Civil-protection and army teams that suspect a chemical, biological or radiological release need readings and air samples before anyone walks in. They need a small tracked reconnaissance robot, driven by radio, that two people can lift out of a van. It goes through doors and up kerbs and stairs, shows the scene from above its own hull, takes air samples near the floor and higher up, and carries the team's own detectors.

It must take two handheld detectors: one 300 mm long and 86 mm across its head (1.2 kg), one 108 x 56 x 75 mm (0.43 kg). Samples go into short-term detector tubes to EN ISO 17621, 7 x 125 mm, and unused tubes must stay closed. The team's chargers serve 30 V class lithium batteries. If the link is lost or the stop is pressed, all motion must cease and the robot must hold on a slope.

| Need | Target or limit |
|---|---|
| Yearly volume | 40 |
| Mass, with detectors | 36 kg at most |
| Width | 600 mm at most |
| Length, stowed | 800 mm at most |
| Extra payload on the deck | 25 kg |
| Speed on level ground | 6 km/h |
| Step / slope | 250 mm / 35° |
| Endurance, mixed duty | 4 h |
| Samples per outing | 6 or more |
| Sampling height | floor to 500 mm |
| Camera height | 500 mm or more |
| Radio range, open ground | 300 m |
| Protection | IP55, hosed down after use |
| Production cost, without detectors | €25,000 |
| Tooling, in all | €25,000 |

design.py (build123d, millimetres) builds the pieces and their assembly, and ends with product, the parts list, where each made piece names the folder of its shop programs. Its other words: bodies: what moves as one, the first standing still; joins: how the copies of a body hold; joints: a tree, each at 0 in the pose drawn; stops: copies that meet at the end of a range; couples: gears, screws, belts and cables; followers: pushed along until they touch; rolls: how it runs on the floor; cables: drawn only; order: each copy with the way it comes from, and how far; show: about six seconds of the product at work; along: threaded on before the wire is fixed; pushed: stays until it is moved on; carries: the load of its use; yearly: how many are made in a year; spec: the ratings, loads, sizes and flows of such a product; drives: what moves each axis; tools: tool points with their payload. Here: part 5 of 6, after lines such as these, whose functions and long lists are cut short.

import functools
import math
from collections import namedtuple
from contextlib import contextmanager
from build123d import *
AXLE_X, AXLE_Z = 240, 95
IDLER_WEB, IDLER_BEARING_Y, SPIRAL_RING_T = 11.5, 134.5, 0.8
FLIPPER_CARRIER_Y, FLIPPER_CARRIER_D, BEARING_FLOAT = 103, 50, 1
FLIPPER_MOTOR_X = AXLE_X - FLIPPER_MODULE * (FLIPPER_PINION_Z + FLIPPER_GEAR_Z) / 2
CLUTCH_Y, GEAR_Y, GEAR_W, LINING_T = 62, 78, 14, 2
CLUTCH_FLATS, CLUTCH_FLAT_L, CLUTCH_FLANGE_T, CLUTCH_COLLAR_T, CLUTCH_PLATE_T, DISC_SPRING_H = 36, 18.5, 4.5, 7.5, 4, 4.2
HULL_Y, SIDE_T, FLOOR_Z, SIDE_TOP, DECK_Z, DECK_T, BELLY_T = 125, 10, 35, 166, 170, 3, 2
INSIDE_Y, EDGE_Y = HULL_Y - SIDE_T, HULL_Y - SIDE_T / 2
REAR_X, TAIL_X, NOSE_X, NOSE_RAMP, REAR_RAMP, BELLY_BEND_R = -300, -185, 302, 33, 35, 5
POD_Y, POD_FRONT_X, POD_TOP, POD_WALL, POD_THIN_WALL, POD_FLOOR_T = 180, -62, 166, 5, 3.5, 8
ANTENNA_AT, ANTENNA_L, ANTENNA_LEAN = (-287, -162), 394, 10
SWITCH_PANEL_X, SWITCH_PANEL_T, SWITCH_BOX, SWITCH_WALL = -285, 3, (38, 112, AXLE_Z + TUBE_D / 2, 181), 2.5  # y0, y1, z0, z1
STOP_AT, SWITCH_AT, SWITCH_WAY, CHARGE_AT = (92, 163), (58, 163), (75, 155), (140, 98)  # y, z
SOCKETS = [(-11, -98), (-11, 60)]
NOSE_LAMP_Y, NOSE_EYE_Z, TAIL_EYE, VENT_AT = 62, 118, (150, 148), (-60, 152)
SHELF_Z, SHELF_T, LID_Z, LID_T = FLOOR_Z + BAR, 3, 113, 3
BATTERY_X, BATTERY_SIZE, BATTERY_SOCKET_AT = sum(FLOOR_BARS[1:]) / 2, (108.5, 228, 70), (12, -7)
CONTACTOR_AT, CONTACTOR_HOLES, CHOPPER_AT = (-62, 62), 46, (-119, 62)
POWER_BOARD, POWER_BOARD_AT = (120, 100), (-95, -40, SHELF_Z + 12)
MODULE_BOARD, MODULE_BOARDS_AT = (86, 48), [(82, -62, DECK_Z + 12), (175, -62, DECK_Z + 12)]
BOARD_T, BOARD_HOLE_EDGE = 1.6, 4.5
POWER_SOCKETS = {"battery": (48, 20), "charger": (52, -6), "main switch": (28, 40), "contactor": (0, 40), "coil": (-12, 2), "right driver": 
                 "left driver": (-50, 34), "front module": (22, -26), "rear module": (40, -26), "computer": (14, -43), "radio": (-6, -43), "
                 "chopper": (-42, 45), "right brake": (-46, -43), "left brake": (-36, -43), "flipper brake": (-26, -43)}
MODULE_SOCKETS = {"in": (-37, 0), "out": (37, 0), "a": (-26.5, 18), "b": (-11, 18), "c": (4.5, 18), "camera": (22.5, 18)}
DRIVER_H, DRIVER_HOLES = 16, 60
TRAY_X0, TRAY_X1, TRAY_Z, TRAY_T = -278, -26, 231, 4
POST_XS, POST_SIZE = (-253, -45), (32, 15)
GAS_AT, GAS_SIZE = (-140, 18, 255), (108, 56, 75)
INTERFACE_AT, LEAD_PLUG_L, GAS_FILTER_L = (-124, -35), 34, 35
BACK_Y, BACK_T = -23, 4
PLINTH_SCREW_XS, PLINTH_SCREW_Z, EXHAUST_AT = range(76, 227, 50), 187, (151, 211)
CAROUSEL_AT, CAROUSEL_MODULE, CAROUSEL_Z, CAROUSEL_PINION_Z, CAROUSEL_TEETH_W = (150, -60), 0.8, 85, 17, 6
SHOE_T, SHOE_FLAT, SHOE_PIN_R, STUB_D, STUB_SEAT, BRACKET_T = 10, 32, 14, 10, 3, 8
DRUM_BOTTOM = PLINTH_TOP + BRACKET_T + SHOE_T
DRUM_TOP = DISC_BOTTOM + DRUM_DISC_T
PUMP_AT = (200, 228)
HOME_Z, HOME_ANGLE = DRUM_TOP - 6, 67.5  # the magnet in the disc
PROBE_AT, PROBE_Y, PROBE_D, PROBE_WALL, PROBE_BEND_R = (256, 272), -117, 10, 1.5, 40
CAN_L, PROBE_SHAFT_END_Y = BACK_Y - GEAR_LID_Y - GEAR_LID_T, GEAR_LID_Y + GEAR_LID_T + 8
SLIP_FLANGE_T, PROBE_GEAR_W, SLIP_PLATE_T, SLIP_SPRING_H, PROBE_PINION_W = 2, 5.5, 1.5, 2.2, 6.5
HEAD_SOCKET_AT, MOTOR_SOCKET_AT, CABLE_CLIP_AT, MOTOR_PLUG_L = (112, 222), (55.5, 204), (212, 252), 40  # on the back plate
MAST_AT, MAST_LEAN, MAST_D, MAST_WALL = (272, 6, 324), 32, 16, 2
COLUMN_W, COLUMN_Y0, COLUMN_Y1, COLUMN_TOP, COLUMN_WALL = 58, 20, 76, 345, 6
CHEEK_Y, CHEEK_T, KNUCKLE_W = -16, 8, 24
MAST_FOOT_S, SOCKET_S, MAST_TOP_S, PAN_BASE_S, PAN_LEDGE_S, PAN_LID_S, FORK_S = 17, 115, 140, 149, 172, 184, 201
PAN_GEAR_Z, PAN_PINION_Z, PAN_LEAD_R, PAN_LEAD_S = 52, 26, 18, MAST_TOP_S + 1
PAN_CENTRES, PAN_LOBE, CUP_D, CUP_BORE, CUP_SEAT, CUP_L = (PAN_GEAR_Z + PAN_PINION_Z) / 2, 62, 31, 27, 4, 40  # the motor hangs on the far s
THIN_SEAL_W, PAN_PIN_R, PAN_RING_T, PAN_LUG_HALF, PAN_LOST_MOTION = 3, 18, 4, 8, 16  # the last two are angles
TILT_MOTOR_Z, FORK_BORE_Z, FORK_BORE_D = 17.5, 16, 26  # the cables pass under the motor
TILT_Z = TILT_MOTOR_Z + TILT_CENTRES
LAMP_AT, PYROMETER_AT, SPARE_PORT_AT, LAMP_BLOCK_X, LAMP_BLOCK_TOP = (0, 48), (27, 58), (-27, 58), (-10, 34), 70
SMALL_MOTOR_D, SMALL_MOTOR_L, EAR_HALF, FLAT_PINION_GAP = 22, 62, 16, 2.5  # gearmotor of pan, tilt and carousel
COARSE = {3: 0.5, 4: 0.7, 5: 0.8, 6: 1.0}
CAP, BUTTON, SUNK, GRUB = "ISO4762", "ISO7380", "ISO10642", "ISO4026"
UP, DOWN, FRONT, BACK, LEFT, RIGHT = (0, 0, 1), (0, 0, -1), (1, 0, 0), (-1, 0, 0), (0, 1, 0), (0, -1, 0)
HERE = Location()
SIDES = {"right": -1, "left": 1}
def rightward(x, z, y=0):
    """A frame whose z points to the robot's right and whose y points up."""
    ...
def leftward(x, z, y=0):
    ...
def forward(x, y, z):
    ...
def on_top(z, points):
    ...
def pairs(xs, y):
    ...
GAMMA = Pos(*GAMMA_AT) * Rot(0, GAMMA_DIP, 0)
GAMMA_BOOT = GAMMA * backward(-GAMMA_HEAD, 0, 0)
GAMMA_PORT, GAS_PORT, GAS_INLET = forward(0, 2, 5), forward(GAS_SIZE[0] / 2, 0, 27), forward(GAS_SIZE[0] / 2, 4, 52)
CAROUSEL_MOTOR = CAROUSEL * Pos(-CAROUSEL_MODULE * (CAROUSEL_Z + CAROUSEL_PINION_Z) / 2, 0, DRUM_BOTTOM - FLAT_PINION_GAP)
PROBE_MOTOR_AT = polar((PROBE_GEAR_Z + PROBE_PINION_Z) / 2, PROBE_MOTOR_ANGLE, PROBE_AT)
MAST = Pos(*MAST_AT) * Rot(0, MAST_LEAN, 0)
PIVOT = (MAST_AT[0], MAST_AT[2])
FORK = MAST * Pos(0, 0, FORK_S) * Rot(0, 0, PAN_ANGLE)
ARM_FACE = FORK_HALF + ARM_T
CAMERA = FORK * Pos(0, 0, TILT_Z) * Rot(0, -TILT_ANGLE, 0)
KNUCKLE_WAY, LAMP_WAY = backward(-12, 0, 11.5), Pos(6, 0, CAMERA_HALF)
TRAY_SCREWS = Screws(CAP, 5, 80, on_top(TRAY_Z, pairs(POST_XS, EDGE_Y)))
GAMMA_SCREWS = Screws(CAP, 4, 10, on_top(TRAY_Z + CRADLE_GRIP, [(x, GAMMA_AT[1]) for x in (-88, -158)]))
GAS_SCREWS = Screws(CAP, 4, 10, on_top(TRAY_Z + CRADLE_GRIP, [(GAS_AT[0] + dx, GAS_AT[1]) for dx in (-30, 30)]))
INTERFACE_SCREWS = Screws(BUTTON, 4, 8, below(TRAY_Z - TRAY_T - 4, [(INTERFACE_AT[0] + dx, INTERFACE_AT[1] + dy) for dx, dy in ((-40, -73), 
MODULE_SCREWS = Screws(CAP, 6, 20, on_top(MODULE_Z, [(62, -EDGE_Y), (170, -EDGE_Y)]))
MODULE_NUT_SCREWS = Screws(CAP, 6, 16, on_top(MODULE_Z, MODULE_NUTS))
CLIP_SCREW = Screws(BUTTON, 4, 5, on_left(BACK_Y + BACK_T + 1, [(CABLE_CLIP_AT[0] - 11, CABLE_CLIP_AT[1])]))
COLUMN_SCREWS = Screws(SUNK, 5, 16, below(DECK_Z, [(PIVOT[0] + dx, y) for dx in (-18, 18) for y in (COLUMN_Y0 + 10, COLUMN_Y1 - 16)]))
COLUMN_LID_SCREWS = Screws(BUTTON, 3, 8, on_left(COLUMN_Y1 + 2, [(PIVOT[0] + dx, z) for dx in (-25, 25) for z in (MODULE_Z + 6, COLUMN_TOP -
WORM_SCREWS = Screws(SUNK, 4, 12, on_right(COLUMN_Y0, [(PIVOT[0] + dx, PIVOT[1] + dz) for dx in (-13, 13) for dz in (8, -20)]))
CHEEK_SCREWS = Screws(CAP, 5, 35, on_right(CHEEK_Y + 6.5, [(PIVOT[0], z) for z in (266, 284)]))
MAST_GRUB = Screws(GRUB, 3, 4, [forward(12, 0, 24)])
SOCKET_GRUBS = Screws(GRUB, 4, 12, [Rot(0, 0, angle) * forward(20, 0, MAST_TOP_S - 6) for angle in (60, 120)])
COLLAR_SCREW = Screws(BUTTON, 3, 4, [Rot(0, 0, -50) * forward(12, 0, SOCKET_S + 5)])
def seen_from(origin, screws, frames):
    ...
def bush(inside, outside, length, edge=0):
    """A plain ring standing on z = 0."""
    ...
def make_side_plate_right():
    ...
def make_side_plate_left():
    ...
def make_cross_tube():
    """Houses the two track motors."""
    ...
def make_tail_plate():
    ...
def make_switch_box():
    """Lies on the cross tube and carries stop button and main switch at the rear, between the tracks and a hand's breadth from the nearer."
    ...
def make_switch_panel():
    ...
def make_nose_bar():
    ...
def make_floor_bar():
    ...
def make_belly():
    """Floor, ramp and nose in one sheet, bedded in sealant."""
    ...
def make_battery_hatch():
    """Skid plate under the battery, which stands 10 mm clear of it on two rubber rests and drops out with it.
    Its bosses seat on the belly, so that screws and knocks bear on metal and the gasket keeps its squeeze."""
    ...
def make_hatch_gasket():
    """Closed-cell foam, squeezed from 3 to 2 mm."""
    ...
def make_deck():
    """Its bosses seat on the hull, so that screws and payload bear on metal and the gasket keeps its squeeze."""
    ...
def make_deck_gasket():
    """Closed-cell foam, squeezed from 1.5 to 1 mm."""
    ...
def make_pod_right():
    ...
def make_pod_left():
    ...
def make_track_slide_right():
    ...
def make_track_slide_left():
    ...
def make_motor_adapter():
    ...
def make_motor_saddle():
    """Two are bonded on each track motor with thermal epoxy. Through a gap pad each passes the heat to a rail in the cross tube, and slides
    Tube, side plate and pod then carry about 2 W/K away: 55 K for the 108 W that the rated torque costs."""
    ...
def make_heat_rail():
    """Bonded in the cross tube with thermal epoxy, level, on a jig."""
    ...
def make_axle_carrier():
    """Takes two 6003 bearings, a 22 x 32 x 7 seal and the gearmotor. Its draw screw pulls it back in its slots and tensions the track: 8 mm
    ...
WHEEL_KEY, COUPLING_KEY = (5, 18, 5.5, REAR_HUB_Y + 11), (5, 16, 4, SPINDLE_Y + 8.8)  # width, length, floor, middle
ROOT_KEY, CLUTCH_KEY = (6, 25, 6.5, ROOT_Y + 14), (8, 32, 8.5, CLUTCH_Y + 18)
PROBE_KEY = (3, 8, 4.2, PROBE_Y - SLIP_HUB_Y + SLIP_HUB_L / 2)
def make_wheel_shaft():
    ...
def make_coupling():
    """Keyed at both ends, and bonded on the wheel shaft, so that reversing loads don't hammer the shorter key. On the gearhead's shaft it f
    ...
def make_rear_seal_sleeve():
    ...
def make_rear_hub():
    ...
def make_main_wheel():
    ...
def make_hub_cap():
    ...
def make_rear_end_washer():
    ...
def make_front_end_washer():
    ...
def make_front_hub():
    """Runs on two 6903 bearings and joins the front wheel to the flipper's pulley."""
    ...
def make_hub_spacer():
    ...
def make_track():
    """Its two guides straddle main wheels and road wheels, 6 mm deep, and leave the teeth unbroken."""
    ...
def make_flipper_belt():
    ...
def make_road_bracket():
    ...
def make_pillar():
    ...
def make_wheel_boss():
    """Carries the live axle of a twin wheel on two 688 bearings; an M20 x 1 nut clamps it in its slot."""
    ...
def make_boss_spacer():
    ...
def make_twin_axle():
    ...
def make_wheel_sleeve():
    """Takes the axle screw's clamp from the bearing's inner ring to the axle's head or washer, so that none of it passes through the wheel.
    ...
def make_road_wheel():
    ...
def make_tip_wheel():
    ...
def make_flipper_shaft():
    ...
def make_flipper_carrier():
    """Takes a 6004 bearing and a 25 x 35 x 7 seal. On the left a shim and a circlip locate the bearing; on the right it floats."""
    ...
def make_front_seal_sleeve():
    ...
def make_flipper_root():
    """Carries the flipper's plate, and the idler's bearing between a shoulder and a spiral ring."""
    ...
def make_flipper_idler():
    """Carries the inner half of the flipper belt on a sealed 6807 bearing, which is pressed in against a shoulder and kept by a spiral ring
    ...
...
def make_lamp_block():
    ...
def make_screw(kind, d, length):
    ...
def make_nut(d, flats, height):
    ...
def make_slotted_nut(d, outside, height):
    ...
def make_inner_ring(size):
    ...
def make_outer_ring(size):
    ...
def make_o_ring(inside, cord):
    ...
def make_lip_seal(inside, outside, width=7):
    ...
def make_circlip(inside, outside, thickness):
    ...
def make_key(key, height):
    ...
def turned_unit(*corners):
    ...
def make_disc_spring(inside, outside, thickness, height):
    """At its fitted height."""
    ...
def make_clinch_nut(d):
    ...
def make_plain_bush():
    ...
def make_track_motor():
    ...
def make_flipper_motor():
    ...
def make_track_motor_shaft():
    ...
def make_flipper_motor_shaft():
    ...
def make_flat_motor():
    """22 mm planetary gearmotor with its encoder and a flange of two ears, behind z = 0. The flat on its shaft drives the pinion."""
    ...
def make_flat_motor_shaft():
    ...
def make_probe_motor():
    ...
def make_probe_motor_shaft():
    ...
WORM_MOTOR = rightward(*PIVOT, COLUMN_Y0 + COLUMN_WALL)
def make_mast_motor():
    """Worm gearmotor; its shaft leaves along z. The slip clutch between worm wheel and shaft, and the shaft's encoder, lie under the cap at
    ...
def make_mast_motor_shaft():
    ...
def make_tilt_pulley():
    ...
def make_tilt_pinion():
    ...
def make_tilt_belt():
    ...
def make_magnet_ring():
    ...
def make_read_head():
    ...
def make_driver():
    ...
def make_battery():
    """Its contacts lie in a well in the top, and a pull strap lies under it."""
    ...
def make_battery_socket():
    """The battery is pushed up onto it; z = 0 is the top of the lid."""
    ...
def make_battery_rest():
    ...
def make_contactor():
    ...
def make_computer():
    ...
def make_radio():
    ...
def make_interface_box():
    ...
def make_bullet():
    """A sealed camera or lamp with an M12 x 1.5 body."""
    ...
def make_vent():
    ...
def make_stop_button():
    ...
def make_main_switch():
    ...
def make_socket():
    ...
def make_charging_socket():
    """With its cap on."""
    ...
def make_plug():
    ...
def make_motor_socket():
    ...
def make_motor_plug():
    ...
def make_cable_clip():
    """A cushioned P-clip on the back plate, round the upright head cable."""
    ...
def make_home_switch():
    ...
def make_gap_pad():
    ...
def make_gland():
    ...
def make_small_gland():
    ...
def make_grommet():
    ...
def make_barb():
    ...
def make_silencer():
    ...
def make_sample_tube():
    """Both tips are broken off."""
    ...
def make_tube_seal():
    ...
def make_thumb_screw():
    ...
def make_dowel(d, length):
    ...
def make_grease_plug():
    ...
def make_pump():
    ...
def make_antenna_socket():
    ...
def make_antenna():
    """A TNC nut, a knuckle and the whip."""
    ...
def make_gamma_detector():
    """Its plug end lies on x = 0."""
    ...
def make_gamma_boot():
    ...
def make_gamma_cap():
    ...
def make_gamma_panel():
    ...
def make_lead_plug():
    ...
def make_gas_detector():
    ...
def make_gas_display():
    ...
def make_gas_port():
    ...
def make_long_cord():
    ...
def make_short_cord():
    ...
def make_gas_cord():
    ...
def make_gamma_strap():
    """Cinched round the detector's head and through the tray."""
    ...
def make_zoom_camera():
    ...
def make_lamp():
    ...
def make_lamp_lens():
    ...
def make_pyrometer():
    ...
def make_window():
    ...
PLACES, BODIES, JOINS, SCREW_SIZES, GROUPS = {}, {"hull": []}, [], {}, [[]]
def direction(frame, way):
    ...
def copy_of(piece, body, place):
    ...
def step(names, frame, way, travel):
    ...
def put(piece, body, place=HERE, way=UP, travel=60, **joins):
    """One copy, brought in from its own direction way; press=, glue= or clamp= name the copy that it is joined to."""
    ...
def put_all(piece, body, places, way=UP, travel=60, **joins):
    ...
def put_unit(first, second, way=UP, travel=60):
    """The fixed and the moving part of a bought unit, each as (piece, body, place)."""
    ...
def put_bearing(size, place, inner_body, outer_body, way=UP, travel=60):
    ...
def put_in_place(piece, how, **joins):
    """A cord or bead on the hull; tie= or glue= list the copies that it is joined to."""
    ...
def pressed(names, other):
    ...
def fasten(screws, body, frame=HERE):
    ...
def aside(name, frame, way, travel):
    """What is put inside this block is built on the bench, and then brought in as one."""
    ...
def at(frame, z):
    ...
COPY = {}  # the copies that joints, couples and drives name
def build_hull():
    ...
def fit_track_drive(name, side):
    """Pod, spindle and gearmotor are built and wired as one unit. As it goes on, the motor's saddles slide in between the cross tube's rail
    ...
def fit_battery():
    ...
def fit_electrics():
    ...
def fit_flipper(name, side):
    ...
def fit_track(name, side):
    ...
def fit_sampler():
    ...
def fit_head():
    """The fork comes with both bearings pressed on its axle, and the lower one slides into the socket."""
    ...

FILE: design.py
def fit_mast():
    column = put("Column", "hull")
    first = put_bearing("6800", leftward(*PIVOT, COLUMN_Y0), "mast", "hull", DOWN)
    shaft = MAST * rightward(0, 0, COLUMN_Y0 + COLUMN_WALL - MAST_AT[1])
    COPY["mast motor"] = put_unit(("Mast motor", "hull", WORM_MOTOR), ("Mast motor shaft", "mast", shaft), DOWN, 100)
    fasten(WORM_SCREWS, "hull")
    with aside("mast", HERE, RIGHT, 50):
        knuckle = put("Mast knuckle", "mast", MAST)
        put("Mast tube", "mast", at(MAST, MAST_FOOT_S), glue=knuckle)
        fasten(MAST_GRUB, "mast", MAST)
        put("Gland M10", "mast", MAST * KNUCKLE_WAY)
    put("Cross pin", "mast", MAST * forward(-12, 0, 0), UP, 30, press=knuckle)
    with aside("cheek", HERE, RIGHT, 50):
        cheek = put("Cheek", "hull")
        second = put_bearing("6800", rightward(*PIVOT, CHEEK_Y + CHEEK_T), "mast", "hull", DOWN)
    fasten(CHEEK_SCREWS, "hull")
    pressed([first[1]], column)
    pressed([second[1]], cheek)
    JOINS.extend([inner, COPY["mast motor"][1], "glue"] for inner in (first[0], second[0]))  # retaining compound
    put("Gland", "hull", COLUMN_GLAND)
    put("Column lid", "hull", HERE, LEFT)
    fasten(COLUMN_LID_SCREWS, "hull")
    with aside("head", MAST, UP, 50):
        fit_head()
    fasten(SOCKET_GRUBS, "mast", MAST)
    fasten(COLLAR_SCREW, "mast", MAST)


def fit_tray():
    put_all("Tray post", "hull", on_top(DECK_Z, pairs(POST_XS, EDGE_Y)))
    with aside("rear module", HERE, UP, 80):
        tray = put("Tray", "hull")
        put("Gamma cradle", "hull")
        fasten(GAMMA_SCREWS, "hull")
        put("Gas cradle", "hull", Pos(*GAS_AT[:2], TRAY_Z))
        fasten(GAS_SCREWS, "hull")
        put("Interface box", "hull", Pos(*INTERFACE_AT, TRAY_Z - TRAY_T), DOWN)
        fasten(INTERFACE_SCREWS, "hull")
    fasten(TRAY_SCREWS, "hull")
    # The detectors are lashed into their cradles, and lift out when the strap is opened and the cords' knots are slipped
    parts = (("Gamma detector", GAMMA), ("Gamma boot", GAMMA_BOOT), ("Gamma end cap", GAMMA), ("Gamma keypad", GAMMA))
    step([copy_of(piece, "hull", place) for piece, place in parts], HERE, UP, 40)
    step([copy_of(piece, "hull", Pos(*GAS_AT)) for piece in ("Gas detector", "Gas display", "Gas port")], HERE, UP, 40)
    put_in_place("Long cord", "tied", tie=[tray, "Gas detector-1"])
    put_in_place("Short cord", "tied", tie=[tray, "Gamma detector-1"])
    put_in_place("Gas cord", "tied", tie=[tray, "Gas detector-1"])
    put_in_place("Gamma strap", "tied", tie=[tray, "Gamma boot-1"])
    put("Lead plug", "hull", GAMMA * GAMMA_PORT, UP, 12)
    put("Lead plug", "hull", Pos(*GAS_AT) * GAS_PORT, UP, 12)


build_hull()

for side_name, side_sign in SIDES.items():
    fit_track_drive(side_name, side_sign)
fit_electrics()
for side_name, side_sign in SIDES.items():
    fit_flipper(side_name, side_sign)
    fit_track(side_name, side_sign)
with aside("front module", HERE, UP, 60):
    put("Module plate", "hull")
    fit_sampler()
    with aside("mast column", HERE, LEFT, 100):  # wired on the bench: the cores are threaded bare from the head down, and then crimped into the two plugs
        fit_mast()
    fasten(COLUMN_SCREWS, "hull")
    put("Head plug", "hull", at(HEAD_SOCKET, 4), UP, 12)
    put("Motor plug", "hull", at(MOTOR_SOCKET, 4), UP, 12)
    put("Cable clip", "hull", CABLE_CLIP, LEFT, 20)
    fasten(CLIP_SCREW, "hull")
fasten(MODULE_SCREWS, "hull")
fasten(MODULE_NUT_SCREWS, "hull")
fit_tray()
put_all("Module plug", "hull", on_top(DECK_Z + 4, SOCKETS))
put("Antenna", "hull", Pos(*ANTENNA_AT, POD_TOP + 32))
fit_battery()




def waypoint(body, point, way):
    return [body, [round(v, 2) for v in point], [round(v, 4) for v in way.normalized()]]


def run(d, corners, body="hull", frame=HERE):
    """A cable tied down along straight legs, each corner rounded to 3.1 diameters."""
    points = [(frame * Pos(corner)).position for corner in corners]
    ways = [(b - a).normalized() for a, b in zip(points, points[1:])]
    stations = [(points[0], ways[0])]
    for corner, before, after in zip(points[1:], ways, ways[1:]):
        reach = d * max(3.1 * math.tan(math.radians(before.get_angle(after)) / 2), 1)
        stations += [(corner - before * reach, before), (corner + after * reach, after)]
    stations.append((points[-1], ways[-1]))
    return [waypoint(body, *station) for k, station in enumerate(stations) if k == 0 or (station[0] - stations[k - 1][0]).length > 0.3]


def lead(d, *corners, finish="black rubber"):
    return {"d": d, "finish": finish, "through": run(d, corners)}


def slack_lead(d, finish, first_way, *points, last_way=None):
    """A lead that hangs in free curves through its points."""
    points = [Vector(point) for point in points]
    ways = [(b - a).normalized() + (c - b).normalized() for a, b, c in zip(points, points[1:], points[2:])]
    ways = [Vector(first_way), *ways, Vector(last_way) if last_way else points[-1] - points[-2]]
    return {"d": d, "finish": finish, "through": [waypoint("hull", *station) for station in zip(points, ways)]}


def rise(board, at, z):
    """From a board's socket straight up to the height z."""
    x, y = board[0] + at[0], board[1] + at[1]
    return (x, y, board[2] + BOARD_T + 4), (x, y, z)


def power(name, z):
    return rise(POWER_BOARD_AT, POWER_SOCKETS[name], z)


def mast_board(name, z):
    return rise(MODULE_BOARDS_AT[0], MODULE_SOCKETS[name], z)


def sampler_board(name, z):
    return rise(MODULE_BOARDS_AT[1], MODULE_SOCKETS[name], z)


def track_motor_leads(side):
    """Three singles for the windings and a lead for brake and encoder. They plug in at the driver, and come out with the pod."""
    return [lead(d, (-162, side * DRIVER_PLUG_Y, z), (-162, side * 137, z), (-201, side * 137, AXLE_Z + dz), (-201, side * 17, AXLE_Z + dz), (math.sqrt(22.5 ** 2 - dz ** 2) - AXLE_X, side * 17, AXLE_Z + dz))
            for d, z, dz in ((3.6, 99, -6), (3.6, 103, -2), (3.6, 107, 2), (4, 112, 7))]


def heavy_pair(name, z, along, *ways):
    """Two 6 mm2 singles from the poles of an XT60 socket, which lie along x or y."""
    poles = [[(x + side * 3.6 * along[0], y + side * 3.6 * along[1], height) for x, y, height in power(name, z)] for side in (-1, 1)]
    return [lead(5.5, *pole, *way, finish="red rubber") for pole, way in zip(poles, ways)]


def board_tail(d, socket, x, z):
    """From the back of the head's socket to a plug on the mast's board; x and z are its place in the socket."""
    return lead(d, *mast_board(socket, 200), *[(HEAD_SOCKET_AT[0] + x, y, HEAD_SOCKET_AT[1] + z) for y in (-46.5, -35)])


def head_tail(d, *runs):
    return {"d": d, "finish": "black rubber", "through": [station for part in runs for station in part]}


def in_knuckle(d, y, z, x, *corners):
    return run(d, [(-12, y, KNUCKLE_WAY.position.Z + z), (x, y, KNUCKLE_WAY.position.Z + z), *corners], "mast", MAST)


def camera_lead(d, *corners):
    return {"d": d, "finish": "black rubber", "through": run(d, corners, "camera", CAMERA)}


PLUG_TOP, DRIVER_PLUG_Y = DECK_Z + 61, POD_Y - POD_FLOOR_T - DRIVER_H + 1
GAMMA_LEAD, GAS_LEAD = (GAMMA * at(GAMMA_PORT, LEAD_PLUG_L)).position, (Pos(*GAS_AT) * at(GAS_PORT, LEAD_PLUG_L)).position
GAS_HOSE = (Pos(*GAS_AT) * at(GAS_INLET, GAS_FILTER_L)).position
PROBE_BARB, BARB_X = (PROBE_AT[0], PROBE_SHAFT_END_Y + 11, PROBE_AT[1]), CAROUSEL_AT[0] + SHOE_FLAT + 11
HEAD_LEAD, MOTOR_LEAD, CLIP_TOP = at(HEAD_SOCKET, 61).position, at(MOTOR_SOCKET, 4 + MOTOR_PLUG_L).position, (CABLE_CLIP * Pos(0, 4.5, 5)).position
HEAD_LOOP = slack_lead(6, "black rubber", UP, CLIP_TOP, (194, -4, 306), (186, 2, 354), (212, 6, 377), (MAST * at(KNUCKLE_WAY, 19)).position, last_way=direction(MAST * KNUCKLE_WAY, DOWN))
INLET_Z, OUTLET_Z, PUMP_PORT_X, PUMP_PORT_Y = DRUM_BOTTOM - SHOE_T / 2, DRUM_TOP + SHOE_T / 2, PUMP_AT[0] - 32, BACK_Y - 5

# Rails. Battery 29.6 V (33.6 V charged), 40 A fuse, on 6 mm2 singles; charged in place at 5 A from the socket on the left pod, 7.5 A fuse on the power board.
# It feeds the power board through the main switch, which gives:
#   drive rail 29.6 V, 25 A, through the 100 V DC contactor: each track driver 15 A fuse, flipper driver 5 A fuse, all motors of the front module 3 A fuse;
#   29.6 V and a 2 A fuse each: front module's logic, rear module, brakes, computer and converters; the converters stand 72 V and give 12 V 0.6 A each: cameras and lamps, radio, coils.
# The coils of contactor, precharge relay and brake relay run through the stop button, so it takes the power from all eight drives and the pump, whatever the controllers do.
#   The brake relay alone feeds the three brakes and the drivers' safe-torque-off inputs, from the battery's side: a turning motor can't hold a brake open.
#   The computer charges the drive rail through 22 ohm, closes contactor and brake relay by its watchdog output, and reads the rail to find a welded contact.
# Braking energy that the battery doesn't take goes into the chopper on the drive rail, which holds it at 36 V (11 A, 390 W), with the contactor open or shut.
#   A diode from the drive rail to the main rail and suppressors on both and on each module board catch the spikes.
# Track motors (20 A, 30 A peak in the windings): the driver in each pod, which draws 10 A at most from the rail (2 x 1.5 mm2), by three 2.5 mm2 silicone singles;
#   their brakes and encoders by a 4 mm lead.
# Flipper motor (2 A, 3 A peak) with brake and encoder, and the read head on the shaft: the driver on the right side plate.
# The three drivers and the front module hang on the computer's CAN bus, the rear module and the radio on its Ethernet switch,
#   driving cameras and lamps on its video inputs and switched 12 V outputs.
# Each module board makes 12 V 0.6 A and 3.3 V from the logic rail and has three 2 A bridges (24 V by PWM) on the drive rail, with an encoder input each:
#   mast board a, b, c: mast, pan and tilt motors; its camera socket: 12 V, video and serial control of the zoom camera, the spot lamp's switched return,
#   and the pyrometer's 0 to 5 V signal; sampler board a, b, c: carousel motor, pump with flow sensor, probe motor; its camera socket: the carousel's home switch.
#   Pan and tilt find their zero on their stops, at low current; so does the probe after its clutch has slipped.
# The detectors have their own cells and report through the interface box on the rear module's socket.
CABLES = [
    *heavy_pair("battery", 124, LEFT, *[[(BATTERY_SOCKET_AT[0] - 11, BATTERY_SOCKET_AT[1] + dy, 124)] for dy in (-3, 3)]),
    *heavy_pair("contactor", 124, FRONT, *[[(CONTACTOR_AT[0], CONTACTOR_AT[1] + dy, z) for z in (124, SHELF_Z + SHELF_T + 52)] for dy in (8, -8)]),
    *heavy_pair("main switch", SWITCH_WAY[1], FRONT, *[[(-130 + 2 * dy, 71 + dy, SWITCH_WAY[1]), (-202, 71 + dy, SWITCH_WAY[1]), *[(x, SWITCH_AT[0] + dy, SWITCH_AT[1]) for x in (-230, SWITCH_PANEL_X + 32)]] for dy in (-3, 3)]),
    lead(3, *power("coil", 92), (-107, 40, 92), (CONTACTOR_AT[0] - 17, CONTACTOR_AT[1] - 8, 92)),
    lead(3, *power("stop button", 140), (-154, 82, SWITCH_WAY[1]), (-202, 82, SWITCH_WAY[1]), (-230, *STOP_AT), (SWITCH_PANEL_X + 32, *STOP_AT)),
    lead(6, *power("right driver", 110), (-145, -DRIVER_PLUG_Y, 110)),
    lead(6, *power("left driver", 104), (-139, DRIVER_PLUG_Y, 104)),
    lead(5, *power("flipper driver", 149), (-20, -8, 149), (132, -8, 149), (132, -107, 149), (132, -107, 130)),
    lead(5, *power("chopper", 92), (-137, CHOPPER_AT[1], 92), (-137, CHOPPER_AT[1], SHELF_Z + SHELF_T + DRIVER_H - 1)),
    lead(3, *power("right brake", 100), (-141, -DRIVER_PLUG_Y, 100)),
    lead(3, *power("left brake", 98), (-131, DRIVER_PLUG_Y, 98)),
    lead(3, *power("flipper brake", 144), (141, -83, 144), (141, -107, 144), (141, -107, 130)),
    *[cable for side in SIDES.values() for cable in track_motor_leads(side)],
    lead(4, (REAR_X + 10, CHARGE_AT[0], CHARGE_AT[1] - 7), *[(x, CHARGE_AT[0], z) for x, z in ((-290, 74), (-262, 47), (-226, 47), (-196, 74), (-158, 86))], (-158, -46, 86), *power("charger", 86)[::-1], finish="red rubber"),
    lead(5, (FLIPPER_MOTOR_X - 15, -99, AXLE_Z), (FLIPPER_MOTOR_X - 15, -78, AXLE_Z)),
    lead(3, (AXLE_X - 14, -107, 143), (150, -107, 143), (150, -107, 130)),
    lead(4, *power("computer", 116), (-84, -30, 116), (-30, 14, 132), (0, 14, 132)),
    lead(3, *power("radio", 102), (-92, -52, 102), (-40, -30, 116), (-22, -30, 125), (0, -30, 125)),
    lead(4, (45, 6, 126), (45, -20, 126), finish="blue rubber"),
    lead(3, (0, -62, 126), (-100, -62, 136), (-110, -140, 136), (-250, -145, 141), (-287, -162, 141.5), (*ANTENNA_AT, POD_TOP - 14)),
    lead(3, (0, 62, 124), (-112, 62, 128), (-112, DRIVER_PLUG_Y, 128)),
    lead(3, (-115, DRIVER_PLUG_Y, 120), (-115, -DRIVER_PLUG_Y, 120)),
    lead(3, (90, 12, 134), (122, 12, 134), (122, -70, 120), (122, -99, 120)),
    *[lead(3, (90, y0, 136), (150, y0, 136), (230, y1, 136), (258, y1, 136), (274, y1, NOSE_EYE_Z), (NOSE_X - 20, y1, NOSE_EYE_Z)) for y0, y1 in ((22, -NOSE_LAMP_Y), (32, 0), (42, NOSE_LAMP_Y))],
    lead(3, (0, 26, 136), (-100, 26, 140), (-122, 144, 140), (-235, TAIL_EYE[0], 141), (-260, *TAIL_EYE), (REAR_X + 22, *TAIL_EYE)),
    lead(4, *power("front module", 130), (-9, -100, 130), (-9, -100, DECK_Z - 18)),
    lead(4, *power("rear module", 133), (-50, 62, 133), (-12, 62, 133), (-12, 62, DECK_Z - 18)),
    lead(3, (0, 9, 138), (-14, 9, 138), (-14, -95, 138), (-14, -95, DECK_Z - 18), finish="blue rubber"),
    lead(3, (0, 56, 139), (-12, 56, 139), (-12, 56, DECK_Z - 18), finish="blue rubber"),
    # Rear module
    lead(5, (*SOCKETS[1], PLUG_TOP), (*SOCKETS[1], 250), (-14, 15, 250), (-14, 15, 200), (INTERFACE_AT[0] + 52, 15, 200)),
    slack_lead(4, "dark grey rubber", FRONT, GAMMA_LEAD, (-2, -75, 258), (-14, -97, 246), (-50, -108, 241), (-100, -116, 254), (-158, -108, 277), (-192, -116, 268), (-195, -132, 240),
               (-168, -134, 202), (-142, -122, 186), (-132, -101, 186), last_way=LEFT),
    slack_lead(4, "black rubber", FRONT, GAS_LEAD, (-10, 22, 287), (16, 24, 262), (4, -4, 215), (-30, -20, 205), (INTERFACE_AT[0] + 52, -20, 205), last_way=BACK),
    slack_lead(3, "black rubber", FRONT, GAS_HOSE, (-20, 24, 300), (10, 30, 280), (60, 40, 240)),  # the gas detector's intake hose, open at its end
    # Front module
    lead(5, (*SOCKETS[0], PLUG_TOP), (*SOCKETS[0], 265), (-14, -48, 222), (56, -48, 222), *mast_board("in", 197)[::-1]),
    lead(3, *mast_board("out", 199), *sampler_board("in", 199)[::-1]),
    lead(3, *sampler_board("out", 196)),  # the plug with the bus's 120 ohm terminator
    lead(3, *sampler_board("a", 203.5), *[(CAROUSEL_MOTOR.position.X, -56, z) for z in (203.5, CAROUSEL_MOTOR.position.Z - SMALL_MOTOR_L)]),
    lead(3, *sampler_board("b", 201), (186, -40, 201), (186, -40, PUMP_AT[1] - 15)),
    lead(3, *sampler_board("c", 198), (244, -31, 198), (244, -31, PROBE_MOTOR_AT[1]), (PROBE_MOTOR_AT[0] - 16, -31, PROBE_MOTOR_AT[1])),
    lead(2, *sampler_board("camera", 204), (226, -44, 204), (226, -44, 246), (194, -44, 246),
         (194, BACK_Y - 1.2, 262), *[(x, BACK_Y - 1.2, HOME_Z) for x in (194, CAROUSEL_AT[0] + 9)]),
    lead(3, *mast_board("a", MOTOR_SOCKET_AT[1]), at(MOTOR_SOCKET, -14).position),
    lead(4, MOTOR_LEAD, (MOTOR_LEAD.X, 46, MOTOR_LEAD.Z), (170, 46, MOTOR_LEAD.Z), (200, 46, 212), (PIVOT[0], 46, 212), (PIVOT[0], 46, 230)),
    # One round 18-core cable runs from the head's plug to the knuckle's gland. It is held only by the clip: the loop above that hangs free,
    # and is 190 mm long for the 169 mm that the mast needs when it lies flat
    head_tail(6, run(6, [HEAD_LEAD, (HEAD_LEAD.X, 62, HEAD_LEAD.Z), (160, 62, HEAD_LEAD.Z), (CLIP_TOP.X, CLIP_TOP.Y, HEAD_LEAD.Z), CLIP_TOP]), HEAD_LOOP["through"][1:-1],
              run(6, [(0, 0, 19), (0, 0, 0)], "mast", MAST * KNUCKLE_WAY)),
    board_tail(2, "b", -1.2, 1.3), board_tail(2, "c", 1.2, 1.3), board_tail(3, "camera", 0, -1.4),
    head_tail(2, in_knuckle(2, 1.2, 1.3, -2, (-3, 0, PAN_LEAD_S + 2.5), (-17.8, 0, PAN_LEAD_S + 2.5), (-17.8, 0, PAN_BASE_S + 12),
                            *[(-8.6, PAN_CENTRES - 8.6, s) for s in (PAN_BASE_S + 12, PAN_BASE_S - CUP_L + 7)])),
    head_tail(2, in_knuckle(2, -1.2, 1.3, -2, (-1, -2, 60)), run(2, [(1.8, 2, -10), (1.8, 2, 4.6), (1.8, -31, 4.6), (1.8, -31, TILT_MOTOR_Z), (1.8, ARM_FACE + 2 - SMALL_MOTOR_L, TILT_MOTOR_Z)], "fork", FORK)),
    head_tail(3, in_knuckle(3, 0, -1.4, 2, (2, 0, 60)), run(3, [(-1.2, 2.6, -10), (-1.2, 2.6, 4.75), (-1.2, -ARM_FACE - 10, 4.75), (0, -ARM_FACE - 10, TILT_Z), (0, -ARM_FACE - 0.5, TILT_Z)], "fork", FORK),
              run(3, [(0, -22, 0), (0, -17, 0)], "camera", CAMERA)),
    camera_lead(2, (3.8, -0.5, 19), (3.8, -0.5, 44), (10, -0.5, 44)),
    camera_lead(2, (5, 2, 19), (5, 2, 40), (3, 16, 57), (3, PYROMETER_AT[0], 58), (12, PYROMETER_AT[0], 58)),
    # Sample hoses, 3 x 5 FKM: probe to carousel, carousel to pump, pump to exhaust
    lead(5, PROBE_BARB, (PROBE_AT[0], -44, PROBE_AT[1]), (222, -44, PROBE_AT[1]), (207, CAROUSEL_AT[1], INLET_Z), (BARB_X, CAROUSEL_AT[1], INLET_Z), finish="white plastic"),
    lead(5, (BARB_X, CAROUSEL_AT[1], OUTLET_Z), (211, CAROUSEL_AT[1], OUTLET_Z), (211, -80, 251), (140, -80, 251), (140, PUMP_PORT_Y, PUMP_AT[1] + 8), (PUMP_PORT_X, PUMP_PORT_Y, PUMP_AT[1] + 8), finish="white plastic"),
    lead(5, (PUMP_PORT_X, PUMP_PORT_Y, PUMP_AT[1] - 8), (EXHAUST_AT[0], PUMP_PORT_Y, PUMP_AT[1] - 8), (EXHAUST_AT[0], -60, EXHAUST_AT[1]), (EXHAUST_AT[0], -76, EXHAUST_AT[1]), finish="white plastic"),
]


def copies(name, shape):
    return [place * shape for place in PLACES[name]]


if __name__ == "__main__":
    assembly = Compound(children=[
        *copies("Side plate left", make_side_plate_left()),  # Side plate left
        *copies("Flipper carrier", make_flipper_carrier()),  # Flipper carrier
        *copies("Cross tube", make_cross_tube()),  # Cross tube
        *copies("Heat rail", make_heat_rail()),  # Heat rail
        *copies("Tail plate", make_tail_plate()),  # Tail plate
        *copies("Nose bar", make_nose_bar()),  # Nose bar
        *copies("Floor bar", make_floor_bar()),  # Floor bar
        *copies("Flipper shaft", make_flipper_shaft()),  # Flipper shaft
        *copies("Clutch hub", make_clutch_hub()),  # Clutch hub
        *copies("Flipper gear", make_flipper_gear()),  # Flipper gear
        *copies("Clutch plate", make_clutch_plate()),  # Clutch plate
        *copies("Pillar", make_pillar()),  # Pillar
        *copies("Motor plate", make_motor_plate()),  # Motor plate
        *copies("Flipper pinion", make_flipper_pinion()),  # Flipper pinion
        *copies("Side plate right", make_side_plate_right()),  # Side plate right
        *copies("Belly", make_belly()),  # Belly
        *copies("Pod right", make_pod_right()),  # Pod right
        *copies("Axle carrier", make_axle_carrier()),  # Axle carrier
        *copies("Wheel shaft", make_wheel_shaft()),  # Wheel shaft
        *copies("Coupling", make_coupling()),  # Coupling
        *copies("Rear seal sleeve", make_rear_seal_sleeve()),  # Rear seal sleeve
        *copies("Motor adapter", make_motor_adapter()),  # Motor adapter
        *copies("Motor saddle", make_motor_saddle()),  # Motor saddle
        *copies("Rear hub", make_rear_hub()),  # Rear hub
        *copies("Pod left", make_pod_left()),  # Pod left
        *copies("Shelf", make_shelf()),  # Shelf
        *copies("Switch box", make_switch_box()),  # Switch box
        *copies("Switch panel", make_switch_panel()),  # Switch panel
        *copies("Power board", make_power_board()),  # Power board
        *copies("Spacer", make_spacer()),  # Spacer
        *copies("Battery lid", make_battery_lid()),  # Battery lid
        *copies("Battery pad", make_battery_pad()),  # Battery pad
        *copies("Battery hatch", make_battery_hatch()),  # Battery hatch
        *copies("Hatch gasket", make_hatch_gasket()),  # Hatch gasket
        *copies("Deck gasket", make_deck_gasket()),  # Deck gasket
        *copies("Deck", make_deck()),  # Deck
        *copies("Front seal sleeve", make_front_seal_sleeve()),  # Front seal sleeve
        *copies("Flipper plate", make_flipper_plate()),  # Flipper plate
        *copies("Flipper root", make_flipper_root()),  # Flipper root
        *copies("Flipper idler", make_flipper_idler()),  # Flipper idler
        *copies("Guide strip", make_guide_strip()),  # Guide strip
        *copies("Wheel boss", make_wheel_boss()),  # Wheel boss
        *copies("Boss spacer", make_boss_spacer()),  # Boss spacer
        *copies("Twin axle", make_twin_axle()),  # Twin axle
        *copies("Wheel sleeve", make_wheel_sleeve()),  # Wheel sleeve
        *copies("Tip wheel", make_tip_wheel()),  # Tip wheel
        *copies("Front hub", make_front_hub()),  # Front hub
        *copies("Hub spacer", make_hub_spacer()),  # Hub spacer
        *copies("Flipper pulley", make_flipper_pulley()),  # Flipper pulley
        *copies("Front end washer", make_front_end_washer()),  # Front end washer
        *copies("Main wheel", make_main_wheel()),  # Main wheel
        *copies("Hub cap", make_hub_cap()),  # Hub cap
        *copies("Rear end washer", make_rear_end_washer()),  # Rear end washer
        *copies("Track slide right", make_track_slide_right()),  # Track slide right
        *copies("Road bracket", make_road_bracket()),  # Road bracket
        *copies("Road wheel", make_road_wheel()),  # Road wheel
        *copies("Track slide left", make_track_slide_left()),  # Track slide left
        *copies("Module plate", make_module_plate()),  # Module plate
        *copies("Rail", make_rail()),  # Rail
        *copies("Module board", make_module_board()),  # Module board
        *copies("Back plate", make_back_plate()),  # Back plate
        *copies("Sampler frame", make_sampler_frame()),  # Sampler frame
        *copies("Carousel foot", make_carousel_foot()),  # Carousel foot
        *copies("Carousel stub", make_carousel_stub()),  # Carousel stub
        *copies("Seal shoe", make_seal_shoe()),  # Seal shoe
        *copies("Carousel hub", make_carousel_hub()),  # Carousel hub
        *copies("Carousel disc", make_carousel_disc()),  # Carousel disc
        *copies("Carousel gear", make_carousel_gear()),  # Carousel gear
        *copies("Shoe spring", make_shoe_spring()),  # Shoe spring
        *copies("Carousel bracket", make_carousel_bracket()),  # Carousel bracket
        *copies("Carousel pinion", make_carousel_pinion()),  # Carousel pinion
        *copies("Plinth", make_plinth()),  # Plinth
        *copies("Exhaust block", make_exhaust_block()),  # Exhaust block
        *copies("Probe pillar", make_probe_pillar()),  # Probe pillar
        *copies("Gear case", make_gear_case()),  # Gear case
        *copies("Probe knuckle", make_probe_knuckle()),  # Probe knuckle
        *copies("Probe shaft", make_probe_shaft()),  # Probe shaft
        *copies("Probe tube", make_probe_tube()),  # Probe tube
        *copies("Ferrule", make_ferrule()),  # Ferrule
        *copies("Nozzle", make_nozzle()),  # Nozzle
        *copies("Probe gear", make_probe_gear()),  # Probe gear
        *copies("Slip hub", make_slip_hub()),  # Slip hub
        *copies("Slip plate", make_slip_plate()),  # Slip plate
        *copies("Gear lid", make_gear_lid()),  # Gear lid
        *copies("Probe pinion", make_probe_pinion()),  # Probe pinion
        *copies("Motor can", make_motor_can()),  # Motor can
        *copies("Sampler case", make_sampler_case()),  # Sampler case
        *copies("Handle", make_handle()),  # Handle
        *copies("Sampler door", make_sampler_door()),  # Sampler door
        *copies("Door gasket", make_door_gasket()),  # Door gasket
        *copies("Column", make_column()),  # Column
        *copies("Mast knuckle", make_mast_knuckle()),  # Mast knuckle
        *copies("Mast tube", make_mast_tube()),  # Mast tube
        *copies("Cheek", make_cheek()),  # Cheek
        *copies("Column lid", make_column_lid()),  # Column lid
        *copies("Mast socket", make_mast_socket()),  # Mast socket
        *copies("Pan housing", make_pan_housing()),  # Pan housing
        *copies("Motor cup", make_motor_cup()),  # Motor cup
        *copies("Pan pinion", make_pan_pinion()),  # Pan pinion
        *copies("Fork base", make_fork_base()),  # Fork base
        *copies("Pan axle", make_pan_axle()),  # Pan axle
        *copies("Fork arm", make_fork_arm()),  # Fork arm
        *copies("Camera case", make_camera_case()),  # Camera case
        *copies("Drive trunnion", make_drive_trunnion()),  # Drive trunnion
        *copies("Cable trunnion", make_cable_trunnion()),  # Cable trunnion
        *copies("Bezel", make_bezel()),  # Bezel
        *copies("Lamp block", make_lamp_block()),  # Lamp block
        *copies("Arm cover", make_arm_cover()),  # Arm cover
        *copies("Pan lid", make_pan_lid()),  # Pan lid
        *copies("Pan stop ring", make_pan_stop_ring()),  # Pan stop ring
        *copies("Pan gear", make_pan_gear()),  # Pan gear
        *copies("Tray post", make_tray_post()),  # Tray post
        *copies("Tray", make_tray()),  # Tray
        *copies("Gamma cradle", make_gamma_cradle()),  # Gamma cradle
        *copies("Gas cradle", make_gas_cradle()),  # Gas cradle
        *copies("Shaft seal 25", make_lip_seal(25, 35)),  # Shaft seal 25
        *copies("O-ring 46x2", make_o_ring(46, 2)),  # O-ring 46x2
        *copies("Key 8x7x32", make_key(CLUTCH_KEY, 7)),  # Key 8x7x32
        *copies("Clutch lining", bush(40.2, 70, LINING_T)),  # Clutch lining
        *copies("Disc spring", make_disc_spring(41, 80, 2.25, DISC_SPRING_H)),  # Disc spring
        *copies("Slotted nut M40", make_slotted_nut(40, 58, 9)),  # Slotted nut M40
        *copies("Magnet ring", make_magnet_ring()),  # Magnet ring
        *copies("Flipper motor", make_flipper_motor()),  # Flipper motor
        *copies("Flipper motor shaft", make_flipper_motor_shaft()),  # Flipper motor shaft
        *copies("Wide washer M4", bush(4.3, 14, 2)),  # Wide washer M4
        *copies("Read head", make_read_head()),  # Read head
        *copies("Motor driver", make_driver()),  # Motor driver
        *copies("Driving camera", make_bullet()),  # Driving camera
        *copies("Panel nut M12", make_nut(12, 15, 3)),  # Panel nut M12
        *copies("Driving lamp", make_bullet()),  # Driving lamp
        *copies("O-ring 78x2", make_o_ring(78, 2)),  # O-ring 78x2
        *copies("Key 5x5x16", make_key(COUPLING_KEY, 5)),  # Key 5x5x16
        *copies("Circlip 35", make_circlip(31, 37, 1.5)),  # Circlip 35
        *copies("Circlip 42", make_circlip(37, 44.5, 1.75)),  # Circlip 42
        *copies("Shim 36x42", bush(36, 41.9, BEARING_FLOAT)),  # Shim 36x42
        *copies("Shaft seal 22", make_lip_seal(22, 32)),  # Shaft seal 22
        *copies("Shaft seal 18", make_lip_seal(18, 24, THIN_SEAL_W)),  # Shaft seal 18
        *copies("Shaft seal 12", make_lip_seal(12, 19, THIN_SEAL_W)),  # Shaft seal 12
        *copies("Track motor", make_track_motor()),  # Track motor
        *copies("Track motor shaft", make_track_motor_shaft()),  # Track motor shaft
        *copies("Gap pad", make_gap_pad()),  # Gap pad
        *copies("Sealing washer M4", bush(4.1, 7.2, 1)),  # Sealing washer M4
        *copies("Sealing washer M6", bush(6.2, 11, 1)),  # Sealing washer M6
        *copies("Washer M5", bush(5.3, 10, 1)),  # Washer M5
        *copies("Key 5x5x18", make_key(WHEEL_KEY, 5)),  # Key 5x5x18
        *copies("Standoff", bush(3, 4.2, 12)),  # Standoff
        *copies("Vent", make_vent()),  # Vent
        *copies("Battery", make_battery()),  # Battery
        *copies("Battery socket", make_battery_socket()),  # Battery socket
        *copies("Battery rest", make_battery_rest()),  # Battery rest
        *copies("Contactor", make_contactor()),  # Contactor
        *copies("Brake chopper", make_driver()),  # Brake chopper
        *copies("Computer", make_computer()),  # Computer
        *copies("Radio", make_radio()),  # Radio
        *copies("Clinch nut", make_clinch_nut(6)),  # Clinch nut
        *copies("Clinch nut M5", make_clinch_nut(5)),  # Clinch nut M5
        *copies("Module socket", make_socket()),  # Module socket
        *copies("Panel nut M16", make_nut(16, 19, 3)),  # Panel nut M16
        *copies("Ring nut M22", bush(22, 27, 3)),  # Ring nut M22
        *copies("Stop button", make_stop_button()),  # Stop button
        *copies("Main switch", make_main_switch()),  # Main switch
        *copies("Charging socket", make_charging_socket()),  # Charging socket
        *copies("Antenna socket", make_antenna_socket()),  # Antenna socket
        *copies("Key 6x6x25", make_key(ROOT_KEY, 6)),  # Key 6x6x25
        *copies("Nut M3", make_nut(3, 5.5, 2.4)),  # Nut M3
        *copies("Slotted nut M20", make_slotted_nut(20, 32, 6)),  # Slotted nut M20
        *copies("Circlip 20", make_circlip(19, 23.2, 1.2)),  # Circlip 20
        *copies("Spiral ring 35", make_circlip(33.8, 38.5, SPIRAL_RING_T)),  # Spiral ring 35
        *copies("Spiral ring 47", make_circlip(43, 48.6, SPIRAL_RING_T)),  # Spiral ring 47
        *copies("Flipper belt", make_flipper_belt()),  # Flipper belt
        *copies("Washer M6", bush(6.4, 12, 1.6)),  # Washer M6
        *copies("Track", make_track()),  # Track
        *copies("Hose barb", make_barb()),  # Hose barb
        *copies("O-ring 3x1.5", make_o_ring(3, 1.5)),  # O-ring 3x1.5
        *copies("Sample tube", make_sample_tube()),  # Sample tube
        *copies("Tube seal", make_tube_seal()),  # Tube seal
        *copies("Dowel 4x16", make_dowel(4, 16)),  # Dowel 4x16
        *copies("Dowel 4x30", make_dowel(4, 30)),  # Dowel 4x30
        *copies("Thumb screw", make_thumb_screw()),  # Thumb screw

        *copies("Sealant bead", make_sealant_bead()),  # Sealant bead
        *copies("Flat motor", make_flat_motor()),  # Flat motor
        *copies("Flat motor shaft", make_flat_motor_shaft()),  # Flat motor shaft
        *copies("Home magnet", make_dowel(4, 2)),  # Home magnet
        *copies("Home switch", make_home_switch()),  # Home switch
        *copies("Pump", make_pump()),  # Pump
        *copies("Gland", make_gland()),  # Gland
        *copies("Gland M10", make_small_gland()),  # Gland M10
        *copies("Head socket", make_socket()),  # Head socket
        *copies("Head plug", make_plug()),  # Head plug
        *copies("Motor socket", make_motor_socket()),  # Motor socket
        *copies("Motor plug", make_motor_plug()),  # Motor plug
        *copies("Cable clip", make_cable_clip()),  # Cable clip
        *copies("Silencer", make_silencer()),  # Silencer
        *copies("Plain bush", make_plain_bush()),  # Plain bush
        *copies("Grease plug", make_grease_plug()),  # Grease plug
        *copies("O-ring 9x1.5", make_o_ring(9, 1.5)),  # O-ring 9x1.5
        *copies("Key 3x3x8", make_key(PROBE_KEY, 3)),  # Key 3x3x8
        *copies("Disc spring 40", make_disc_spring(20.4, 40, 1.5, SLIP_SPRING_H)),  # Disc spring 40
        *copies("Thin nut M20", make_nut(20, 27, 3)),  # Thin nut M20
        *copies("Probe motor", make_probe_motor()),  # Probe motor
        *copies("Probe motor shaft", make_probe_motor_shaft()),  # Probe motor shaft
        *copies("Circlip 12", make_circlip(11.5, 15, 1)),  # Circlip 12
        *copies("Insert M3", turned_unit((3, -6), (4, -6), (4, 0), (3, 0))),  # Insert M3
        *copies("Insert M4", turned_unit((4, -8), (5, -8), (5, 0), (4, 0))),  # Insert M4
        *copies("Mast motor", make_mast_motor()),  # Mast motor
        *copies("Mast motor shaft", make_mast_motor_shaft()),  # Mast motor shaft
        *copies("Grommet", make_grommet()),  # Grommet
        *copies("Cross pin", turned_unit((0, 0), (4.01, 0, 0.4), (4.01, 24, 0.4), (0, 24))),  # Cross pin
        *copies("Stop pin", make_dowel(3, 10)),  # Stop pin
        *copies("Zoom camera", make_zoom_camera()),  # Zoom camera
        *copies("Window", make_window()),  # Window
        *copies("Lamp", make_lamp()),  # Lamp
        *copies("Lamp lens", make_lamp_lens()),  # Lamp lens
        *copies("Pyrometer", make_pyrometer()),  # Pyrometer
        *copies("Port plug", turned_unit((0, -8), (12, -8, 0.5), (12, 0), (15, 0), (15, 2, 0.5), (9, 2), (9, 1.2), (0, 1.2))),  # Port plug
        *copies("Tilt pinion", make_tilt_pinion()),  # Tilt pinion
        *copies("Tilt pulley", make_tilt_pulley()),  # Tilt pulley
        *copies("Tilt belt", make_tilt_belt()),  # Tilt belt
        *copies("Gamma detector", make_gamma_detector()),  # Gamma detector
        *copies("Gamma boot", make_gamma_boot()),  # Gamma boot
        *copies("Gamma end cap", make_gamma_cap()),  # Gamma end cap
        *copies("Gamma keypad", make_gamma_panel()),  # Gamma keypad
        *copies("Lead plug", make_lead_plug()),  # Lead plug
        *copies("Gas detector", make_gas_detector()),  # Gas detector
        *copies("Gas display", make_gas_display()),  # Gas display
        *copies("Gas port", make_gas_port()),  # Gas port
        *copies("Interface box", make_interface_box()),  # Interface box
        *copies("Long cord", make_long_cord()),  # Long cord
        *copies("Short cord", make_short_cord()),  # Short cord
        *copies("Gas cord", make_gas_cord()),  # Gas cord
        *copies("Gamma strap", make_gamma_strap()),  # Gamma strap
        *copies("Module plug", make_plug()),  # Module plug
        *copies("Antenna", make_antenna()),  # Antenna
        *copies("Bearing 688 inner", make_inner_ring("688")),  # Bearing 688 inner
        *copies("Bearing 688 outer", make_outer_ring("688")),  # Bearing 688 outer
        *copies("Bearing 6003 inner", make_inner_ring("6003")),  # Bearing 6003 inner
        *copies("Bearing 6003 outer", make_outer_ring("6003")),  # Bearing 6003 outer
        *copies("Bearing 6004 inner", make_inner_ring("6004")),  # Bearing 6004 inner
        *copies("Bearing 6004 outer", make_outer_ring("6004")),  # Bearing 6004 outer
        *copies("Bearing 6800 inner", make_inner_ring("6800")),  # Bearing 6800 inner
        *copies("Bearing 6800 outer", make_outer_ring("6800")),  # Bearing 6800 outer
        *copies("Bearing 6802 inner", make_inner_ring("6802")),  # Bearing 6802 inner
        *copies("Bearing 6802 outer", make_outer_ring("6802")),  # Bearing 6802 outer
        *copies("Bearing 6805 inner", make_inner_ring("6805")),  # Bearing 6805 inner
        *copies("Bearing 6805 outer", make_outer_ring("6805")),  # Bearing 6805 outer
        *copies("Bearing 6807 inner", make_inner_ring("6807")),  # Bearing 6807 inner
        *copies("Bearing 6807 outer", make_outer_ring("6807")),  # Bearing 6807 outer
        *copies("Bearing 6903 inner", make_inner_ring("6903")),  # Bearing 6903 inner
        *copies("Bearing 6903 outer", make_outer_ring("6903")),  # Bearing 6903 outer
        *copies("Button screw M3x4", make_screw(BUTTON, 3, 4)),  # Button screw M3x4
        *copies("Button screw M3x5", make_screw(BUTTON, 3, 5)),  # Button screw M3x5
        *copies("Button screw M3x6", make_screw(BUTTON, 3, 6)),  # Button screw M3x6
        *copies("Button screw M3x8", make_screw(BUTTON, 3, 8)),  # Button screw M3x8
        *copies("Button screw M3x10", make_screw(BUTTON, 3, 10)),  # Button screw M3x10
        *copies("Button screw M3x16", make_screw(BUTTON, 3, 16)),  # Button screw M3x16
        *copies("Button screw M4x5", make_screw(BUTTON, 4, 5)),  # Button screw M4x5
        *copies("Button screw M4x8", make_screw(BUTTON, 4, 8)),  # Button screw M4x8
        *copies("Button screw M4x10", make_screw(BUTTON, 4, 10)),  # Button screw M4x10
        *copies("Button screw M4x12", make_screw(BUTTON, 4, 12)),  # Button screw M4x12
        *copies("Button screw M4x16", make_screw(BUTTON, 4, 16)),  # Button screw M4x16
        *copies("Button screw M5x8", make_screw(BUTTON, 5, 8)),  # Button screw M5x8
        *copies("Button screw M5x12", make_screw(BUTTON, 5, 12)),  # Button screw M5x12
        *copies("Button screw M5x16", make_screw(BUTTON, 5, 16)),  # Button screw M5x16
        *copies("Cap screw M3x6", make_screw(CAP, 3, 6)),  # Cap screw M3x6
        *copies("Cap screw M3x12", make_screw(CAP, 3, 12)),  # Cap screw M3x12
        *copies("Cap screw M3x20", make_screw(CAP, 3, 20)),  # Cap screw M3x20
        *copies("Cap screw M3x25", make_screw(CAP, 3, 25)),  # Cap screw M3x25
        *copies("Cap screw M3x35", make_screw(CAP, 3, 35)),  # Cap screw M3x35
        *copies("Cap screw M3x40", make_screw(CAP, 3, 40)),  # Cap screw M3x40
        *copies("Cap screw M3x45", make_screw(CAP, 3, 45)),  # Cap screw M3x45
        *copies("Cap screw M4x10", make_screw(CAP, 4, 10)),  # Cap screw M4x10
        *copies("Cap screw M4x16", make_screw(CAP, 4, 16)),  # Cap screw M4x16
        *copies("Cap screw M4x40", make_screw(CAP, 4, 40)),  # Cap screw M4x40
        *copies("Cap screw M4x55", make_screw(CAP, 4, 55)),  # Cap screw M4x55
        *copies("Cap screw M4x75", make_screw(CAP, 4, 75)),  # Cap screw M4x75
        *copies("Cap screw M5x20", make_screw(CAP, 5, 20)),  # Cap screw M5x20
        *copies("Cap screw M5x35", make_screw(CAP, 5, 35)),  # Cap screw M5x35
        *copies("Cap screw M5x60", make_screw(CAP, 5, 60)),  # Cap screw M5x60
        *copies("Cap screw M5x80", make_screw(CAP, 5, 80)),  # Cap screw M5x80
        *copies("Cap screw M6x16", make_screw(CAP, 6, 16)),  # Cap screw M6x16
        *copies("Cap screw M6x20", make_screw(CAP, 6, 20)),  # Cap screw M6x20
        *copies("Cap screw M6x40", make_screw(CAP, 6, 40)),  # Cap screw M6x40
        *copies("Cap screw M6x55", make_screw(CAP, 6, 55)),  # Cap screw M6x55
        *copies("Countersunk screw M3x8", make_screw(SUNK, 3, 8)),  # Countersunk screw M3x8
        *copies("Countersunk screw M3x10", make_screw(SUNK, 3, 10)),  # Countersunk screw M3x10
        *copies("Countersunk screw M3x12", make_screw(SUNK, 3, 12)),  # Countersunk screw M3x12
        *copies("Countersunk screw M4x8", make_screw(SUNK, 4, 8)),  # Countersunk screw M4x8
        *copies("Countersunk screw M4x12", make_screw(SUNK, 4, 12)),  # Countersunk screw M4x12
        *copies("Countersunk screw M4x16", make_screw(SUNK, 4, 16)),  # Countersunk screw M4x16
        *copies("Countersunk screw M4x20", make_screw(SUNK, 4, 20)),  # Countersunk screw M4x20
        *copies("Countersunk screw M4x30", make_screw(SUNK, 4, 30)),  # Countersunk screw M4x30
        *copies("Countersunk screw M4x35", make_screw(SUNK, 4, 35)),  # Countersunk screw M4x35
        *copies("Countersunk screw M4x40", make_screw(SUNK, 4, 40)),  # Countersunk screw M4x40
        *copies("Countersunk screw M5x12", make_screw(SUNK, 5, 12)),  # Countersunk screw M5x12
        *copies("Countersunk screw M5x16", make_screw(SUNK, 5, 16)),  # Countersunk screw M5x16
        *copies("Countersunk screw M6x20", make_screw(SUNK, 6, 20)),  # Countersunk screw M6x20
        *copies("Set screw M3x4", make_screw(GRUB, 3, 4)),  # Set screw M3x4
        *copies("Set screw M4x5", make_screw(GRUB, 4, 5)),  # Set screw M4x5
        *copies("Set screw M4x6", make_screw(GRUB, 4, 6)),  # Set screw M4x6
        *copies("Set screw M4x8", make_screw(GRUB, 4, 8)),  # Set screw M4x8
        *copies("Set screw M4x12", make_screw(GRUB, 4, 12)),  # Set screw M4x12
    ])

# ---------------------------------------------------------------- product

ALUMINIUM, HARD_ALUMINIUM, SHEET = "aluminium 6061-T6", "aluminium 7075-T6", "aluminium 5052-H32"
STAINLESS, STEEL, ACETAL = "stainless steel 303", "alloy steel 42CrMo4", "acetal (POM)"
BLACK, GREY, BRIGHT, BELT_WHITE = "black anodised", "dark grey anodised", "aluminium", "#efe9da plastic"
TRACK_MOTOR = "brushless motor 30 V 400 W, 0.75 Nm, 7500 rpm free, with planetary gearhead 26:1 for 24 Nm peak, spring-applied brake and encoder"
FLIPPER_MOTOR_UNIT = "brushless motor 30 V 60 W, 0.13 Nm, 3700 rpm, with planetary gearhead 285:1 for 30 Nm, spring-applied brake and encoder"
PROBE_MOTOR_UNIT = "planetary gear motor 24 V 8 W, 1.6 Nm, 2.7 Nm peak, 9 rpm, with absolute encoder"
MAST_MOTOR = "self-locking worm gear motor 24 V 12 W, 8 Nm, 2.5 rpm, IP65, with torque limiter set to 12 Nm and absolute encoder on the output"
FLAT_MOTOR = "planetary gear motor 22 mm, 24 V 4 W, 0.45 Nm, 0.7 Nm peak, 25 rpm, with incremental encoder"
GAMMA_DETECTOR = "handheld gamma and neutron detector with its own cells and serial port"
GAS_DETECTOR = "handheld multi-gas detector with its own cells and serial port"
SPOT_LAMP = "LED spot lamp 12 V 3 W, IP67"
IDLER_BEARING = "stainless deep-groove ball bearing 6807-2RS, 35 x 47 x 7"


def made(folder, material, finish, **more):
    return {"folder": folder, "material": material, "finish": finish, **more}


def bought(name, finish, material, grams, **more):
    return {"bought": name, "finish": finish, "material": material, "grams": grams, **more}


def spot(frame, *point):
    return [round(v, 3) for v in (frame * Pos(*point)).position]


def screw_thread(male, d, pitch, z0, z1):
    return {"male": male, "d": d, "pitch": pitch, "from": [0, 0, z0], "to": [0, 0, z1]}


def port_thread(place):
    return {"male": True, "d": 8, "pitch": 1, "from": spot(place, 0, 0, 0), "to": spot(place, 0, 0, 7)}


def female(screws, grip, origin=HERE):
    """The tapped holes of a bought unit, which begin grip below the screws' heads."""
    return [{"male": False, "d": screws.d, "pitch": COARSE[screws.d], "from": spot(place, 0, 0, -grip), "to": spot(place, 0, 0, -screws.length - 2)}
            for place in seen_from(origin, screws, [HERE])]


def hinge(name, on, moves, frame, axis=DOWN, **more):
    return {"name": name, "type": "hinge", "on": on, "moves": moves, "at": spot(frame, 0, 0, 0), "axis": direction(frame, axis), **more}


def geared(pinion_joint, joint, gear, pinion_copy, ratio):
    return {"follows": pinion_joint, "drive": joint, "ratio": -ratio, "between": [pinion_copy, gear]}


PIECES = {
    "Side plate left": made("side_plate_left", ALUMINIUM, BLACK),
    "Flipper carrier": made("flipper_carrier", ALUMINIUM, BLACK),
    "Cross tube": made("cross_tube", ALUMINIUM, BLACK),
    "Heat rail": made("heat_rail", ALUMINIUM, BRIGHT),
    "Tail plate": made("tail_plate", ALUMINIUM, BLACK),
    "Nose bar": made("nose_bar", ALUMINIUM, BLACK),
    "Floor bar": made("floor_bar", ALUMINIUM, BLACK),
    "Flipper shaft": made("flipper_shaft", STEEL, "blackened steel"),
    "Clutch hub": made("clutch_hub", STEEL, "blackened steel"),
    "Flipper gear": made("flipper_gear", STEEL, "blackened steel"),
    "Clutch plate": made("clutch_plate", "wear steel 450 HB", "steel"),
    "Pillar": made("pillar", ALUMINIUM, BLACK),
    "Motor plate": made("motor_plate", ALUMINIUM, BLACK),
    "Flipper pinion": made("flipper_pinion", STEEL, "blackened steel"),
    "Side plate right": made("side_plate_right", ALUMINIUM, BLACK),
    "Belly": made("belly", SHEET, BLACK),
    "Pod right": made("pod_right", ALUMINIUM, BLACK),
    "Axle carrier": made("axle_carrier", ALUMINIUM, BLACK),
    "Wheel shaft": made("wheel_shaft", STEEL, "blackened steel"),
    "Coupling": made("coupling", STEEL, "blackened steel"),
    "Rear seal sleeve": made("rear_seal_sleeve", STAINLESS, "stainless steel"),
    "Motor adapter": made("motor_adapter", ALUMINIUM, BLACK),
    "Motor saddle": made("motor_saddle", ALUMINIUM, BRIGHT),
    "Rear hub": made("rear_hub", HARD_ALUMINIUM, BLACK),
    "Pod left": made("pod_left", ALUMINIUM, BLACK),
    "Shelf": made("shelf", SHEET, BRIGHT),
    "Switch box": made("switch_box", "PA12", "black plastic"),
    "Switch panel": made("switch_panel", SHEET, BLACK),
    "Power board": made("power_board", "FR4", "green plastic"),
    "Spacer": made("spacer", ALUMINIUM, BRIGHT),
    "Battery lid": made("battery_lid", SHEET, BRIGHT),
    "Battery pad": made("battery_pad", "foam", "black rubber"),
    "Battery hatch": made("battery_hatch", HARD_ALUMINIUM, BLACK),
    "Hatch gasket": made("hatch_gasket", "foam", "black rubber"),
    "Deck gasket": made("deck_gasket", "foam", "black rubber"),
    "Deck": made("deck", ALUMINIUM, BLACK),
    "Front seal sleeve": made("front_seal_sleeve", STAINLESS, "stainless steel"),
    "Flipper plate": made("flipper_plate", HARD_ALUMINIUM, BLACK),
    "Flipper root": made("flipper_root", HARD_ALUMINIUM, BLACK),
    "Flipper idler": made("flipper_idler", ACETAL, "black plastic"),
    "Guide strip": made("guide_strip", "HDPE", "#ddd8d0 plastic"),
